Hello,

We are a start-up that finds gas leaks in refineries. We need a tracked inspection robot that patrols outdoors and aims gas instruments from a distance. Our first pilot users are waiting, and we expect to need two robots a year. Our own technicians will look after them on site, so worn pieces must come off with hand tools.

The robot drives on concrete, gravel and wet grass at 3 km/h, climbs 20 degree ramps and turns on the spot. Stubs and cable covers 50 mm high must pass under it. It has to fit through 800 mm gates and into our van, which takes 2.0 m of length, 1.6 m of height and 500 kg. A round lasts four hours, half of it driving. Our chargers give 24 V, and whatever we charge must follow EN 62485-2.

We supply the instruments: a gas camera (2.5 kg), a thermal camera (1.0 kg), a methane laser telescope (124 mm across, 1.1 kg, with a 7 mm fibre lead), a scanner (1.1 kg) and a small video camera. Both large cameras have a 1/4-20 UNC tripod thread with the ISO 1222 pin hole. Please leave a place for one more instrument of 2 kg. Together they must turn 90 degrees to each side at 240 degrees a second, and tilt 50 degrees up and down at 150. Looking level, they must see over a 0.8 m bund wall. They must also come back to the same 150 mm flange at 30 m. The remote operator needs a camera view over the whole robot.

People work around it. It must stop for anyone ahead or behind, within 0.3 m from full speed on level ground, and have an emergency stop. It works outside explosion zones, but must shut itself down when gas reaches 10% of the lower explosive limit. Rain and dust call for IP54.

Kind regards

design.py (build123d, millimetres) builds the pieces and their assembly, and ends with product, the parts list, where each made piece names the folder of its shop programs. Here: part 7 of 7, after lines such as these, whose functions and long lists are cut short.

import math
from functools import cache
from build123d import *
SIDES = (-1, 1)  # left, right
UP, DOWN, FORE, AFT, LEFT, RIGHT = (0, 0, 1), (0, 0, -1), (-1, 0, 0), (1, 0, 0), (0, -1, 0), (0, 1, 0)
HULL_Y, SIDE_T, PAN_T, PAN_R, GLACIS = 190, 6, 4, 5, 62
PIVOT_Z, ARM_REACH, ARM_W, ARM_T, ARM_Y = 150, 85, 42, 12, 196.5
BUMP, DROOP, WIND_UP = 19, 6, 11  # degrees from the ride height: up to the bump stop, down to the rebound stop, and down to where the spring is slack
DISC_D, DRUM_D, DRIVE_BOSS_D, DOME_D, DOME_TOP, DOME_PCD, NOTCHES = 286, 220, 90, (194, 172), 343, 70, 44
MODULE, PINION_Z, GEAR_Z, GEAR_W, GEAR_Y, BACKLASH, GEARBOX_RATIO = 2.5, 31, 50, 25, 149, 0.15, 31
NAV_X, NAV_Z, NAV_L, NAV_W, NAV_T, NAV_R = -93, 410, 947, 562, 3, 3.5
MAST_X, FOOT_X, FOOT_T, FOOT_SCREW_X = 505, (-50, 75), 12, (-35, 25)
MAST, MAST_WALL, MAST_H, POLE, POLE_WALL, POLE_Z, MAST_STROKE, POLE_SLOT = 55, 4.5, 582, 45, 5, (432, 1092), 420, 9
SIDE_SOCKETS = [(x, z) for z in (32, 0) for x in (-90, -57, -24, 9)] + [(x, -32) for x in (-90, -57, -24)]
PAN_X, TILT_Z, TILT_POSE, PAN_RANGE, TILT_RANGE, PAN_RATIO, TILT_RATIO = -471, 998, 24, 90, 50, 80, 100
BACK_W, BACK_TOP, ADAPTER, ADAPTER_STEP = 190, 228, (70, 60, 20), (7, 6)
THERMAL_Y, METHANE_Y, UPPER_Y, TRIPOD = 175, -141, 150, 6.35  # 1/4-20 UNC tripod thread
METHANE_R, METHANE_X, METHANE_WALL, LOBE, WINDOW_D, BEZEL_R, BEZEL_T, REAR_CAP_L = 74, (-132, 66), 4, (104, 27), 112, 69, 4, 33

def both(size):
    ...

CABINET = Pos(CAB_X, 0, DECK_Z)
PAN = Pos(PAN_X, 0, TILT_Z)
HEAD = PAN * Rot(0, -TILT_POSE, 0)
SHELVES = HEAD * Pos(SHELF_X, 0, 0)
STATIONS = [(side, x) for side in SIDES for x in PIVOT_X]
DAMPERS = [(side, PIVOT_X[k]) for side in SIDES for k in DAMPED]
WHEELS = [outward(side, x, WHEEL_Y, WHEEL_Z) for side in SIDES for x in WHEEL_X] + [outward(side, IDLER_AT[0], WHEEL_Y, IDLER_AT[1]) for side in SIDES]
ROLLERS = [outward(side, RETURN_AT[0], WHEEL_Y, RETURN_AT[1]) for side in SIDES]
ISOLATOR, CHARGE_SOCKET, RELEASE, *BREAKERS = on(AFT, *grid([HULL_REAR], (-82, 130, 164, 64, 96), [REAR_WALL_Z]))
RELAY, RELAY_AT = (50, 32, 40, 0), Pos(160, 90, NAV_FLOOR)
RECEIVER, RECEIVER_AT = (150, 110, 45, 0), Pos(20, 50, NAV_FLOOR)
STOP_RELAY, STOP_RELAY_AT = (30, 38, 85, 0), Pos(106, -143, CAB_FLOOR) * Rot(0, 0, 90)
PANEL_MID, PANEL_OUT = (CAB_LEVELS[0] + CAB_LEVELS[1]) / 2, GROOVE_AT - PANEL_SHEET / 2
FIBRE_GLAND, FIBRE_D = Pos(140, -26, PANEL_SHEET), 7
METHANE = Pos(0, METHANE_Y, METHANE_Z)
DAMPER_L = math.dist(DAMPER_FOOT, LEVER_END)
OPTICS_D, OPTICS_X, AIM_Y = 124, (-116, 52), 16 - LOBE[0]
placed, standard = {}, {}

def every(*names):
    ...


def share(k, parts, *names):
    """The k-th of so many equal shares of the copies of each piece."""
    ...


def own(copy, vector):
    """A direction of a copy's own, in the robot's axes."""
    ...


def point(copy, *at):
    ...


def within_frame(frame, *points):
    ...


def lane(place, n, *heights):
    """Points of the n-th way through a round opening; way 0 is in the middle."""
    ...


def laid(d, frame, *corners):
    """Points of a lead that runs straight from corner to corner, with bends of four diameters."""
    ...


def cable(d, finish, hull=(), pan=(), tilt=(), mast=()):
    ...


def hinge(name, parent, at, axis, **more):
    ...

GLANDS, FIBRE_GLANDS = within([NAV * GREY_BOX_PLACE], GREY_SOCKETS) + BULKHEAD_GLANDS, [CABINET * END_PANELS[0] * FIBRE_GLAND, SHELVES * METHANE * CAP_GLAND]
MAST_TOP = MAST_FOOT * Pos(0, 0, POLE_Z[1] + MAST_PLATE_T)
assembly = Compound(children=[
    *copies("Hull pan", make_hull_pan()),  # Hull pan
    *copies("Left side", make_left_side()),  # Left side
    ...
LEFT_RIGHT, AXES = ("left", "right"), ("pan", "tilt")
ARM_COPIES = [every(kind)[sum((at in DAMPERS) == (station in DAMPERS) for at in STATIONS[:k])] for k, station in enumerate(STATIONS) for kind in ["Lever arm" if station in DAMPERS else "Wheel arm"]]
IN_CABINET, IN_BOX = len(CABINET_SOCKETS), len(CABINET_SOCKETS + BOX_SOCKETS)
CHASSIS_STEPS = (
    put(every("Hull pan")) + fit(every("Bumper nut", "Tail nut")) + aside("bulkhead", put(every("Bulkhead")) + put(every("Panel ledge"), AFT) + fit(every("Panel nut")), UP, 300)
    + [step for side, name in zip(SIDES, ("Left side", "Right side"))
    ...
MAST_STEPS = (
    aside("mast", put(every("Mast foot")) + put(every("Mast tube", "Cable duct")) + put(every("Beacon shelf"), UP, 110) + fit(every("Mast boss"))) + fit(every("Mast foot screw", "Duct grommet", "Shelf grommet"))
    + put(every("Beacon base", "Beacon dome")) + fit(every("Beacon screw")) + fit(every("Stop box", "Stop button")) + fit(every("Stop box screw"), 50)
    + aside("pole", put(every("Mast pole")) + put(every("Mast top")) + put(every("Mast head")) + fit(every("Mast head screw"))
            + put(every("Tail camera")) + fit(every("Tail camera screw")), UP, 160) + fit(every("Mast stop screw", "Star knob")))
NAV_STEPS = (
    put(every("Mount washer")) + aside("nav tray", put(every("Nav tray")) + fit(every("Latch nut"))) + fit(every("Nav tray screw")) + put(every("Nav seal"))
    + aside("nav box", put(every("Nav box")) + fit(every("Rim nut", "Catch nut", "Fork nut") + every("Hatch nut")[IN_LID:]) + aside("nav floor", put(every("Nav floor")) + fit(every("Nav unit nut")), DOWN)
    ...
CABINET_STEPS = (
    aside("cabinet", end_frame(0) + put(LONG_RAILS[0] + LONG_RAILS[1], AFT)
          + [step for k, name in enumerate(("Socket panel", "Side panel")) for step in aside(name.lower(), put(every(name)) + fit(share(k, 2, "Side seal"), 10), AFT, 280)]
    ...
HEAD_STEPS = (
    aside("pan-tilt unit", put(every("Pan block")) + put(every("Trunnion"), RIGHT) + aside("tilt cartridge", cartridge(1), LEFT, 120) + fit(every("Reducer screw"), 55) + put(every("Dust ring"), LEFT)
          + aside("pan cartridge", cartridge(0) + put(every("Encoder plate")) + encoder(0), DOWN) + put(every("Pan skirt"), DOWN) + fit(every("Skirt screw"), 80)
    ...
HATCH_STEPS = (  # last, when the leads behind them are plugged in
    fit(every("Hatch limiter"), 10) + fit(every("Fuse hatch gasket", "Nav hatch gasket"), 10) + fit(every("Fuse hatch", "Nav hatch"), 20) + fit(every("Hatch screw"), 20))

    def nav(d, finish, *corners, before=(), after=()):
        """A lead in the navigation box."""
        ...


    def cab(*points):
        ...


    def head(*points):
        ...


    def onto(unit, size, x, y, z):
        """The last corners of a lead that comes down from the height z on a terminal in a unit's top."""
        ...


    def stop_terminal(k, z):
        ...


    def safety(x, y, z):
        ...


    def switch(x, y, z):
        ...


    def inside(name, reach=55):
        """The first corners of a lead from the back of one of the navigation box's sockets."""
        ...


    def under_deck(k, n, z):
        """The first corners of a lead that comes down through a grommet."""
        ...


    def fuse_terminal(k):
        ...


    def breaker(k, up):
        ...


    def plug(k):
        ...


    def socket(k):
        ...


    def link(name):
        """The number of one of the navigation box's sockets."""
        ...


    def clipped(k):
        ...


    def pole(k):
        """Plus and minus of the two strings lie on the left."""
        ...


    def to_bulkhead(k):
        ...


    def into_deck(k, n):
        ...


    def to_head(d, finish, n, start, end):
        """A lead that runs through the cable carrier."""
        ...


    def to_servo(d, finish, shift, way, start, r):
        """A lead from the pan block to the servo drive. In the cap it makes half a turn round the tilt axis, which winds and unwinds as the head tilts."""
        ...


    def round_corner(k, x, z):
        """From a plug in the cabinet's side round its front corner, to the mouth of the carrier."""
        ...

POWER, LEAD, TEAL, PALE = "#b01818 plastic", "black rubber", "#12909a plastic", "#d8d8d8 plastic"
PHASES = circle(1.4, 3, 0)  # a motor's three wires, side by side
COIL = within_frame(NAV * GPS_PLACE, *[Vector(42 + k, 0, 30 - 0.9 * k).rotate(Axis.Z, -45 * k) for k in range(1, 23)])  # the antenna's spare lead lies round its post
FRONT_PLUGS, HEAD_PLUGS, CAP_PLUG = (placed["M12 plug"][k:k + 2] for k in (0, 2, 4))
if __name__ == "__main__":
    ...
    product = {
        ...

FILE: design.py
        "joints": [
            *[hinge(f"{name} track", "hull", point(f"Drive hub-{k + 1}", 0, 0, 0), LEFT) for k, name in enumerate(LEFT_RIGHT)],
            *[hinge(f"{name} {part}", "hull", point(f"Pinion-{k + 1}", 0, 0, 0), LEFT) for k, name in enumerate(LEFT_RIGHT) for part in ("pinion", "rotor")],
            hinge("pan", "hull", PAN.position, UP, range=both(PAN_RANGE)),
            hinge("tilt", "pan", PAN.position, RIGHT, range=[TILT_POSE - TILT_RANGE, TILT_POSE + TILT_RANGE]),
            hinge("pan rotor", "pan", PAN.position, UP),
            hinge("tilt rotor", "pan", PAN.position, RIGHT),
            *[hinge(f"arm {k + 1}", "hull", (x, side * HULL_Y, PIVOT_Z), LEFT, range=[0, BUMP], holds_by=share(k, 8, "Torsion housing", "Torsion core")) for k, (side, x) in enumerate(STATIONS)],
            *[hinge(f"wheel {k + 1}", f"arm {k + 1}" if k < 8 else "hull", place.position, LEFT) for k, place in enumerate(WHEELS)],
            *[hinge(f"roller {k + 1}", "hull", place.position, LEFT) for k, place in enumerate(ROLLERS)],
            *[hinge(f"damper tube {k + 1}", "hull", place.position, LEFT) for k, place in enumerate(placed["Damper tube"])],
            *[{"name": f"damper rod {k + 1}", "type": "slide", "on": f"damper tube {k + 1}", "moves": f"damper rod {k + 1}", "at": point(rod, 0, 0, 0), "axis": own(rod, AFT)} for k, rod in enumerate(every("Damper rod"))],
            {"name": "mast", "type": "slide", "on": "hull", "moves": "mast", "at": MAST_TOP.position, "axis": UP, "range": [-MAST_STROKE, 0], "holds_by": ["Star knob-1", "Mast pole-1"]},
        ],
        "loops": [{"between": [f"damper rod {k + 1}", f"arm {STATIONS.index(at) + 1}"], "at": point(f"Damper rod-{k + 1}", DAMPER_L, 0, 0), "axis": LEFT} for k, at in enumerate(DAMPERS)],
        "stops": [*[{"joint": f"arm {k + 1}", "at": BUMP, "between": [arm, f"Bump stop-{k + 1}"]} for k, arm in enumerate(ARM_COPIES)],
                  {"joint": "mast", "at": 0, "between": ["Mast pole-1", "Mast stop screw-1"]}, {"joint": "mast", "at": -MAST_STROKE, "between": ["Mast pole-1", "Mast foot-1"]}],
        "couples": [
            *[{"follows": f"{name} pinion", "drive": f"{name} track", "ratio": -GEAR_Z / PINION_Z, "between": share(k, 2, "Pinion", "Drive gear")} for k, name in enumerate(LEFT_RIGHT)],
            *[{"follows": f"{name} rotor", "drive": f"{name} pinion", "ratio": GEARBOX_RATIO, "between": share(k, 2, "Gearbox sun", "Gearbox shaft"), "unit": True} for k, name in enumerate(LEFT_RIGHT)],
            *[{"follows": f"{name} rotor", "drive": name, "ratio": -ratio, "between": share(k, 2, "Wave generator", "Reducer output"), "unit": True} for k, (name, ratio) in enumerate(zip(AXES, (PAN_RATIO, TILT_RATIO)))],
            *[{"follows": f"{body} {n + 1}", "drive": f"{LEFT_RIGHT[k]} track", "between": [f"{piece}-{n + 1}", f"Sprocket ring-{k + 1}"], "belt": f"Track chain-{k + 1}"}
              for body, piece, places in (("wheel", "Wheel", WHEELS), ("roller", "Return roller", ROLLERS)) for n, place in enumerate(places) for k in [int(place.position.Y > 0)]],
        ],
        "rolls": {"along": FORE, "wheels": [[f"{name} track", f"Drive cover-{k + 1}"] for k, name in enumerate(LEFT_RIGHT)], "driven_by": "left track"},
        # Supply: four 12 V batteries, two in series twice with a 125 A fuse in each link, give 24 V through the 175 A fuse and the isolator. Their bay is aired, and nothing switches in it.
        #   24 V, 15 A, ahead of the isolator: the charging socket, through a 30 A fuse and a 20 A breaker.
        #   24 V, 2 x 100 A peak, through two contactors in series: one controller for each track motor, with its brake and encoder (25 mm2 to the controllers, 3 x 10 mm2 to the motors).
        #   24 V, 18 A, ahead of the contactors, through a 30 A fuse and a 20 A breaker (4 mm2): all the rest, so that a stop leaves computers, cameras and beacons running.
        #   24 V, 2 A of that: the key switch in the rear wall. While it is held it opens both brakes, so that the robot can be pushed.
        #   24 V, 2 A of that: the stop board, with a 5 A fuse. It feeds the gas sensor, and from the start button until that sensor trips the power relay and the safety controller.
        #     The safety controller watches the stop button, the radio stop and both scanners' protective fields on two channels each, the front edge and the two rear edges by their
        #     end resistors, and the contactors and the cabinet's stop relay by their mirror contacts. On any of them it drops the contactors, the controllers' enable and the stop relay:
        #     all four drives lose their power, and the track and tilt brakes close. Only the release of the reset button, or a reset by radio, starts the drives again.
        #     A protective field reaches 0.5 m beyond its shade, and a stop from 3 km/h takes 0.21 m. A warning field of 1.5 m slows the robot first. After a reset it may only drive away from what stopped it.
        #   24 V, 14 A of that, through the power relay: the inspection module, and two converters in the navigation box. One gives 24 V, 6 A to computer, switch (which powers logger
        #     and wind sensor), front and rear scanner, beacons and mast head (which powers the tail camera), the other 12 V, 1 A to receiver and inertial sensor.
        #   24 V, 8 A of that: the cabinet's fuse board, for its computer, its switch (which powers the thermal camera), the head scanner and, through both channels of the stop relay,
        #     the servo drive (pan and tilt motors, their encoders, the tilt brake). The board makes 12 V, 2 A each for the methane detector and the gas camera,
        #     and 5 V, 2 A, of which the hubs and the video camera draw 1.2 A.
        "cables": [
            # batteries, fuses, contactors and track drives
            cable(9, LEAD, [pole(0), (-378, -133, 376), (-350, -116, 378.5), (-300, -103, 378.5)] + clipped(0) + clipped(1) + [(-44, -106, 378.5), (-28, -124, 377), pole(2)]),
            cable(9, POWER, [pole(1), (-307, -153, 376), (-286, -159, 378.5)] + clipped(2) + clipped(3) + [(-20, -163, 378.5), (18, -159, 378.5), (36, -153, 375), pole(3)]),
            cable(9, POWER, [pole(3), (62, -134, 376), (82, -117, 378.5), (102, -107, 378.5)] + to_bulkhead(0)
                  + [(282, -101, 364), (304, -82, 368), (318, -40, 372), (330, 20, 372), (341, 56, 370), (355, 75, 368), (376, 81, 366), (397, 71, 364), (406, 52, 364), (407, 35, 364)]),
            cable(9, LEAD, [pole(2), (-12, -130, 376), (12, -102, 378.5), (50, -80, 378.5), (90, -71, 378.5)] + to_bulkhead(1) + [(285, -71, 360), (310, -78, 351), (326, -89, 330), (330, -94, 300)]),
            cable(9, LEAD, [(310, -94, 300), (308, -90, 325), (306, -66, 350), (305, -30, 358), (305, 30, 358), (306, 66, 350), (308, 90, 325), (310, 94, 300)]),
            cable(9, POWER, [(407, -35, 364), (408, -48, 364), (417, -66, 362), (438, -75, 356), (465, -74, 349), (489, -74, 348)]),
            cable(9, POWER, [(489, -90, 348), (465, -91, 348), (420, -92, 354), (378, -70, 366), (347, -36, 364), (334, -17, 346), (332, -12, 326)]),
            cable(9, POWER, [(348, 12, 316), (354, 12, 316)]),
            *[cable(9, POWER, [(370, 8 * side, 326), (370, 12 * side, 342), (368, 34 * side, 360), (364, 68 * side, 357), (361, 90 * side, 330), (360, 94 * side, 300)]) for side in SIDES],
            cable(8, LEAD, [(376, -121, 281), (392, -108, 277), (402, -78, 259), (410, -20, 222), (406, 22, 211), (388, 45, 199)]),
            cable(8, LEAD, [(376, 104, 281), (392, 92, 288), (401, 58, 314), (410, 6, 334), (428, -26, 333), (440, -40, 315.6)]),
            cable(5, LEAD, [(376, -90, 281), (395, -78, 276), (402, -30, 240), (403, 40, 222), (396, 90, 212), (383, 105, 202)]),
            cable(5, LEAD, [(376, 78, 281), (393, 68, 292), (401, 40, 306), (402, -30, 336), (424, -88, 336), (437, -102, 312.3)]),
            # charging, the branch for the electronics, and the brake release
            cable(6, POWER, [(417, -25, 372), (423, -25, 372)]),
            cable(6, POWER, [(489, -86, 358), (470, -86, 361), (446, -74, 370), (435, -54, 370), (433, -35, 368)]),
            cable(5, POWER, lane(CHARGE_SOCKET, 0, -22, -42) + [(479, 125.5, 349), (473, 113, 352), (479, 100.5, 355), (491, 96, 356), breaker(1, 8)[1]]),
            cable(5, POWER, breaker(1, -8)[::-1] + [(452, 92, 347), (432, 72, 360), (428, 50, 366), (428, 35, 366)]),
            cable(5, LEAD, lane(CHARGE_SOCKET, 0, -22, -42) + [(440, 128, 348), (360, 120, 342), (334, 116, 322), (330, 116, 300)]),
            cable(5, POWER, [(438, 35, 364), (439, 46, 363), (447, 59, 356), (462, 64, 345)] + breaker(0, -8)),
            cable(5, POWER, breaker(0, 8)[::-1] + [(460, 50, 360), (456, 10, 368), (456, -60, 377), (456, -130, 364), (470, -157, 351)] + socket(IN_BOX)),
            cable(5, LEAD, [(330, -148, 300), (334, -150, 322), (360, -156, 342), (440, -162, 348)] + socket(IN_BOX)),
            cable(4, POWER, breaker(0, 8)[::-1] + [(458, 85, 362), (458, 140, 360), (474, 161, 351)] + lane(RELEASE, 0, -48, -38)),
            cable(4, LEAD, lane(RELEASE, 0, -38, -60) + [(420, 168, 358), (370, 148, 338), (352, 148, 318), (350, 148, 300)]),
            cable(4, LEAD, lane(RELEASE, 0, -38, -60) + [(440, 140, 356), (392, 80, 350), (382, 0, 344), (380, -80, 338), (358, -112, 322), (350, -116, 300)]),
            # from the control socket: each contactor's coil and mirror contact, and the controllers' bus and enable
            *[cable(4, LEAD, socket(IN_BOX + 1)[::-1] + [(440, -116, 346), (x + 20, -72, 345), (x + 10, -32, 341), (x + 8, -20, 326)]) for x in (332, 370)],
            cable(4, PALE, socket(IN_BOX + 1)[::-1] + [(400, -130, 345), (350, -134, 325), (344, -137, 300)]),
            cable(4, PALE, [(345, -72.4, 300), (347, -68, 325), (351, -40, 346), (351, 40, 346), (347, 68, 325), (345, 72.4, 300)]),
            # between hull and navigation module, and to the mast and the rear scanner
            cable(8, LEAD, plug(link("supply")) + [(500, -240, 472), (580, -215, 445), (632, -180, 402), (632, -165, 362)] + plug(IN_BOX)[::-1]),
            cable(6, LEAD, plug(link("control")) + [(510, -238, 510), (590, -195, 470), (634, -145, 408), (630, -131, 360)] + plug(IN_BOX + 1)[::-1]),
            cable(5, LEAD, [(455, -12, 796), (455, -14, 760), (462, -45, 640), (474, -70, 560), (470, -75, 528)] + plug(link("stop button"))[::-1]),
            cable(5, LEAD, [(730, -30, 378), (726, -54, 381), (680, -75, 402), (580, -78, 455), (500, -75, 476)] + plug(link("rear scanner"))[::-1]),
            cable(5, TEAL, [(750, -30, 378), (744, -62, 380), (690, -98, 400), (580, -112, 452), (500, -110, 476)] + plug(link("rear data"))[::-1]),
            cable(4, LEAD, [(532, -48, 890), (542, -30, 892), (545, 0, 893), (542, 30, 892), (532, 48, 890)]),
            cable(4, LEAD, [(536, 60, 890), (551, 48, 898), (557, 22, 904), (557, 4, 892), (557, 0, 870), (558, -4, 800), (559, -4, 680), (559, 4, 662), (559, 16, 658), (552, 45, 645), (510, 72, 570), (478, 75, 526)]
                  + plug(link("beacons"))[::-1]),
            cable(5, LEAD, plug(link("mast head")) + [(485, 110, 528), (525, 95, 580), (552, 48, 650), (554, 16, 658), (554, 2, 652), (555, -4, 630), (558, 0, 460), (561, 0, 418), (554, 0, 400), (538, 0, 393), (522, 0, 394),
                                                      (507, 0, 404), (502, 0, 430), (MAST_X, 0, 500), (MAST_X, 0, 800)], mast=[MAST_TOP.position]),
            cable(4, LEAD, mast=within_frame(MAST_TOP, (45, 0, 13), (63, 0, 13))),
            # stop circuit
            nav(8, POWER, inside("supply")[0], (172, -245, 68), (172, 74, 68)),
            nav(5, POWER, *onto(RELAY_AT, RELAY, -15, 8, 110)[::-1], *stop_terminal(0, 110)),
            nav(4, LEAD, *onto(RELAY_AT, RELAY, 10, 8, 118)[::-1], *stop_terminal(1, 118)),
            nav(4, POWER, *safety(45, 23, 110)[::-1], *stop_terminal(2, 110)),
            nav(4, LEAD, *under_deck(1, 0, 125), *stop_terminal(3, 125), before=[(307, 175, 630), (307, 140, 642), (307, 80, 643)] + into_deck(1, 0)),
            nav(4, LEAD, (-240, -259, 142), (-240, -150, 152), *stop_terminal(4, 152)),
            nav(4, LEAD, (240, -259, 142), (240, -150, 142), *safety(45, -35, 142)),
            nav(4, LEAD, *under_deck(0, 1, 140), *safety(-45, -35, 140), before=[(-55, -125, 868), (-80, -135, 860), (-100, -150, 760), (-150, -185, 660), (-195, -195, 642)] + into_deck(0, 1)),
            nav(4, LEAD, *under_deck(0, 6, 130), *safety(-30, -35, 130),
                before=plug(13) + [(-642, -178, 652), (-648, -204, 640), (-622, -244, 622), (-540, -272, 608), (-420, -272, 606), (-300, -268, 610), (-236, -246, 636), (-210, -213, 642)] + into_deck(0, 6)),
            cable(4, LEAD, plug(link("rear edges")) + [(500, -104, 515), (580, -76, 496), (660, -36, 471), (720, -22, 464.5), (770, -20, 463.5), (818, -20, 463.5)]),
            cable(4, LEAD, [(818, 20, 463.5), (770, 20, 463.5), (710, 22, 464.5), (672, 28, 466), (654, 42, 440), (652, 56, 380), (664, 60, 310), (715, 60, 250), (752, 60, 222), (759, 60, 200)]),
            cable(4, LEAD, [(-840, -130, 214), (-834, -130, 200), (-810, -130, 196), (-782, -132, 208), (-771, -139, 222)] + socket(IN_BOX + 2)),
            cable(5, LEAD, plug(IN_BOX + 2) + [(-762, -283, 234), (-738, -282, 268), (-700, -235, 318), (-640, -180, 335), (-580, -120, 345), (-567, -60, 345), (-567, 60, 345), (-580, 140, 350), (-632, 195, 400),
                                                (-666, 220, 450), (-659, 227, 472)]
                  + plug(link("bumper"))[::-1]),
            nav(5, LEAD, *inside("bumper", 150), (-250, 198, 125), *safety(-45, 13, 125)),
            nav(4, LEAD, *inside("rear edges", 85), *safety(15, -35, 122)),
            nav(5, LEAD, *inside("stop button", 75), *safety(30, -35, 115)),
            nav(6, LEAD, *inside("control", 85), *safety(0, -35, 130)),
            nav(4, PALE, *inside("control", 170), (-40, -70, 100), (-95, -70, 100)),
            nav(4, LEAD, *inside("front scanner", 90), (-330, -150, 80), (-20, -150, 80), (25, -90, 120), *safety(-15, -35, 120)),
            nav(4, LEAD, *inside("rear scanner"), (418, 10, 108), *safety(45, -10, 108)),
            # navigation module
            nav(8, POWER, (185, 90, 68), (220, 90, 68), (220, -30, 68), (255, -30, 68)),
            nav(5, LEAD, inside("rear scanner")[0], (385, -75, 68)),
            nav(5, TEAL, *inside("rear data", 70), (300, -125, 100), (-20, -125, 110), *switch(40, -35, 110)),
            *[nav(4, LEAD, *inside(name, reach), (NAV_L / 2 - reach, y, 68), (385, y, 68)) for name, reach, y in (("beacons", 48, -22), ("mast head", 62, -38))],
            nav(6, POWER, (320, -10, 70), (320, 30, 70)),
            nav(6, LEAD, (255, -55, 57), (-95, -55, 57)),
            nav(5, LEAD, (255, 50, 57), (95, 50, 57)),
            nav(5, TEAL, (-190, 105, 104), *switch(-65, -35, 104)),
            nav(4, LEAD, (255, -42, 57), (-76, -42, 57), (-76, 143, 57)),
            nav(5, TEAL, *onto(RECEIVER_AT, RECEIVER, -65, 45, 116)[::-1], *switch(60, -35, 116)),
            nav(5, TEAL, *inside("front data", 75), (-398, 175, 108), *switch(-65, -10, 108)),
            nav(6, LEAD, *inside("front scanner", 65), (-360, -130, 57), (200, -130, 57), (200, -70, 57), (255, -70, 57)),
            cable(6, LEAD, plug(link("front scanner")) + [(-665, -205, 482), (-668, -150, 520), (-660, -90, 590), (-640, -35, 612)] + lane(FRONT_PLUGS[0], 0, 58, 44)),
            cable(6, TEAL, plug(link("front data")) + [(-680, -205, 522), (-715, -120, 545), (-705, -30, 600), (-665, 15, 628)] + lane(FRONT_PLUGS[1], 0, 66, 44)),
            nav(5, TEAL, *under_deck(0, 2, 146), *switch(0, -35, 146), before=[(-55, -90, 868), (-84, -95, 858), (-112, -130, 750), (-160, -175, 665), (-200, -190, 645)] + into_deck(0, 2)),
            nav(4, PALE, *under_deck(0, 3, 96), (-70, -110, 96), (-70, 90, 96), (-95, 90, 96), before=[(-55, 12, 868), (-84, 5, 855), (-120, -70, 740), (-175, -165, 665), (-205, -185, 645)] + into_deck(0, 3)),
            cable(4, LEAD, [(-27, 99, 858), (-10, 50, 862), (5, -20, 864), (5, -52.5, 866)]),
            cable(6, LEAD, [(-45, 222, 850), (-60, 205, 810), (-100, 120, 680), (-80, -100, 625), (20, -190, 625), (115, -190, 645)] + lane(GLANDS[0], 0, 45, 20, -10, -45)),
            nav(6, LEAD, *under_deck(0, 4, 138), *switch(-40, -35, 138), before=lane(GLANDS[1], 0, -45, -10, 20, 45) + [(160, -205, 635), (20, -215, 615), (-140, -215, 630), (-195, -205, 646)] + into_deck(0, 4)),
            nav(4, LEAD, *under_deck(1, 1, 140), *onto(RECEIVER_AT, RECEIVER, 60, 20, 140), before=[(355, -190, 740), (372, -186, 706), (374, -192, 660)] + COIL + [(366, -120, 622), (340, 10, 640), (320, 50, 645)] + into_deck(1, 1)),
            # inspection module: its supply and network, and the cabinet's inside
            nav(7, LEAD, *under_deck(0, 0, 68), (148, -195, 68), (148, 74, 68),
                before=plug(12) + [(-652, -180, 708), (-658, -212, 680), (-618, -248, 638), (-540, -262, 612), (-420, -262, 610), (-300, -258, 614), (-246, -236, 640), (-219, -208, 644)] + into_deck(0, 0)),
            nav(5, TEAL, *under_deck(0, 5, 130), *switch(-20, -35, 130), before=plug(3) + [(-378, -316, 717), (-348, -318, 703), (-270, -272, 665), (-218, -228, 650)] + into_deck(0, 5)),
            cable(6, POWER, socket(12)[::-1] + cab((-94, -155, 108), (-97, -118, 88)) + fuse_terminal(0)[::-1]),
            cable(4, POWER, fuse_terminal(1) + cab((-102, -30, 95), (-112, 60, 60), (-110, 90, 22), (-90, 100, 17))),
            cable(4, POWER, fuse_terminal(2) + cab((-73, -59, 66), (-70, -48, 80))),
            cable(4, POWER, fuse_terminal(3) + cab((-35, -66, 72), (10, -72, 55), (25, -75, 33))),
            *[cable(4, POWER, fuse_terminal(4 + 4 * k) + cab(((-20, 0)[k], -125, 75), (x, -145, 50), (x, -152, 25))) for k, x in enumerate((-30, 30))],
            cable(4, POWER, fuse_terminal(5)[:1] + laid(4, CABINET, (-92, -119, 35), (-92, -119, 138), *onto(STOP_RELAY_AT, STOP_RELAY, 8, 0, 138))),
            cable(4, POWER, laid(4, CABINET, *onto(STOP_RELAY_AT, STOP_RELAY, -8, 0, 130)[::-1], (-90, -145, 130), (-90, -168, 105.5), (-90, -191, 105.5))[:-1] + socket(0)[1:]),
            cable(4, LEAD, socket(13)[::-1] + cab((-40, -170, 55.5), (30, -158, 55.5), (60, -151, 55.5), (87, -150, 55.5))),
            cable(4, POWER, fuse_terminal(6) + cab((-55, -135, 105)) + socket(2)),
            cable(4, POWER, fuse_terminal(7) + cab((-46, -135, 80)) + socket(6)),
            cable(4, PALE, cab((90, 100, 17), (114, 85, 30), (114, -40, 110), (20, -140, 128), (-50, -162, 122)) + socket(1)),
            cable(5, TEAL, cab((90, 80, 17), (108, 55, 22), (107, -34, 22), (90, -55, 20), (80, -62.5, 17))),
            cable(4, PALE, cab((0, 60, 17), (0, 48, 17))),
            *[cable(4, PALE, cab((x, 115, 65), (x, 90, 100), (x, -40, 110), (x, -135, 70), (x, -152, 25))) for x in (-45, 45)],
            *[cable(5, TEAL, cab((x, -100, 33), (x - 8, -110, 65), (SIDE_SOCKETS[k][0] + 25, -150, PANEL_MID + SIDE_SOCKETS[k][1])) + socket(k)) for k, x in ((3, 80), (4, 40), (5, 60))],
            *[cable(4, PALE, cab((x, -160, 25), (x - 6, -162, 45)) + socket(k)) for k, x in ((8, -62), (9, 22))],
            # through the cable carrier to the head
            to_head(FIBRE_D, LEAD, 0, cab((-90, -30, 40), (-116, -60, 48), (-112, -118, 60)) + lane(FIBRE_GLANDS[0], 0, -18, -8, 10, 26, 40) + [(-622, -147, 641), (-640, -172, 630), (-636, -198, 624), (-614, -207, 623), (-595, -192, 625), (-590, -165, 630)],
                    head((66, 82, 40), (92, 45, 50), (135, -30, 28), (160, -95, -8), (148, -131, -21)) + lane(FIBRE_GLANDS[1], 0, 48, 30, 12, -8, OPTICS_X[1] - METHANE_X[1] - METHANE_WALL)),
            cable(3, LEAD, tilt=within_frame(SHELVES * METHANE, (OPTICS_X[1] - 10, -OPTICS_D / 2, 0), (40, -76, 0), (10, AIM_Y, 0), (METHANE_X[0] + 30, AIM_Y, 0))),
            *[to_head(5, LEAD, 1 + k, round_corner(k, -585, 680 - 10 * k), head((46, 97 + 6 * k, 48), (0, 100 + 6 * k, 56), (-90, 100, 55), (-134 - 10 * k, 97, 32 - 12 * k)) + lane(CAP_PLUG[k], 0, 62, 44)) for k in (0, 1)],
            to_head(5, LEAD, 3, round_corner(2, -580, 660), head((66, 80, 60), (75, 55, 130), (78, 35, 230), (52, 28, 310), (5, 24, 325)) + lane(HEAD_PLUGS[0], 0, 62, 44)),
            to_head(5, TEAL, 4, round_corner(4, -590, 655), head((70, 75, 60), (78, 0, 110), (72, -70, 170), (68, -68, 260), (45, -45, 320), (10, -30, 325)) + lane(HEAD_PLUGS[1], 0, 62, 44)),
            to_head(5, TEAL, 5, round_corner(5, -595, 650), head((72, 100, 48), (110, 140, 40), (122, 168, 8), (105, THERMAL_Y, -4), (84, THERMAL_Y, -4))),
            to_head(4, PALE, 6, round_corner(8, -585, 640), head((66, 90, 60), (85, 88, 150), (125, 80, 212), (140, 104, 228))),
            to_head(4, LEAD, 7, round_corner(9, -590, 635), head((66, 98, 60), (68, 106, 100), (45, 110, 124), (0, 95, 115), (-55, 50, 98), (-68, 15, 92))),
            to_head(4, LEAD, 8, round_corner(6, -580, 645), head((66, 94, 60), (88, 92, 140), (125, 80, 194), (140, 104, 210))),
            # inside the pan-tilt unit: plugs, pan motor and encoder, tilt motor, brake and encoder to the servo drive
            *[cable(3, LEAD, tilt=within_frame(HEAD, (-29, 95, z), (-20, 97, z))) for z in both(12.5)],
            *[to_servo(1.2, POWER, Pos(x, 0, z), [(-15, 15, -55.6), (-15.5, 16, -47), (-22, 24, -38), (-31, 30, -24), (-28, 34.5, -14), (-20.5, 39, -12), (-20.5, 50, -12)], 210, 24) for x, z, _ in PHASES],
            to_servo(1.5, PALE, Location(), [(-10, 15, -45), (-19, 24, -41), (-33, 28, -24), (-28, 35, -10), (-19.5, 39, -10), (-20, 50, -10)], 204, 23),
            *[to_servo(1.2, POWER, Pos(x, 0, z), [(0, 29.4, 21), (0, 36, 23), (0, 45, 23), (0, 53, 23)], 90, 24) for x, z, _ in PHASES],
            to_servo(1.5, POWER, Location(), [(14, 55, -14.3), (16.5, 57, -16)], 324, 23.5),
            cable(1.5, PALE, pan=within_frame(PAN, (0, 72, 6), (0, 76, 7), (7, 80, 3)), tilt=within_frame(HEAD, (3, 85, -7), (-4, 90, -3), (-2, 97, 2))),
        ],
        "slings": [["Cable chain-1", "hull", "tilt"]],
        "drives": [
            *[{"joint": f"{name} track", "by": share(k, 2, "Motor case", "Motor rotor"), "rated": 135, "peak": 290, "speed": 360, "brake": True} for k, name in enumerate(LEFT_RIGHT)],
            {"joint": "pan", "by": ["Stator-1", "Magnet rotor-1"], "rated": 12, "peak": 23, "speed": 240, "brake": False},
            {"joint": "tilt", "by": ["Stator-2", "Magnet rotor-2"], "rated": 23, "peak": 28, "speed": 150, "brake": True},
        ],
        "tools": [{"on": "Adapter-4", "at": point("Adapter-4", 0, 0, ADAPTER[2]), "payload_kg": 2}],  # the free place on the upper shelf
        "order": CHASSIS_STEPS + NAV_STEPS + MAST_STEPS + CABINET_STEPS + HEAD_STEPS + HATCH_STEPS,
        "show": [
            {"move": {"left track": 240, "right track": 240, "tilt": TILT_POSE}, "seconds": 1.6},
            {"move": {"pan": 70, "tilt": 55}, "seconds": 1.2},
            {"move": {"pan": -70, "left track": 480, "right track": 480}, "seconds": 1.8, "steady": True},
            {"move": {"pan": 0, "tilt": -15}, "seconds": 1.0},
            {"move": {"tilt": 0}, "seconds": 0.5},
        ],
        "spec": {"grams": 350000, "size": [None, 2 * DOME_TOP, None], "volts": 24, "ip": 54,
                 "loads": [{"joint": "left track", "newton_metres": 290}, {"joint": "pan", "newton_metres": 23}, {"joint": "tilt", "newton_metres": 28}]},
    }
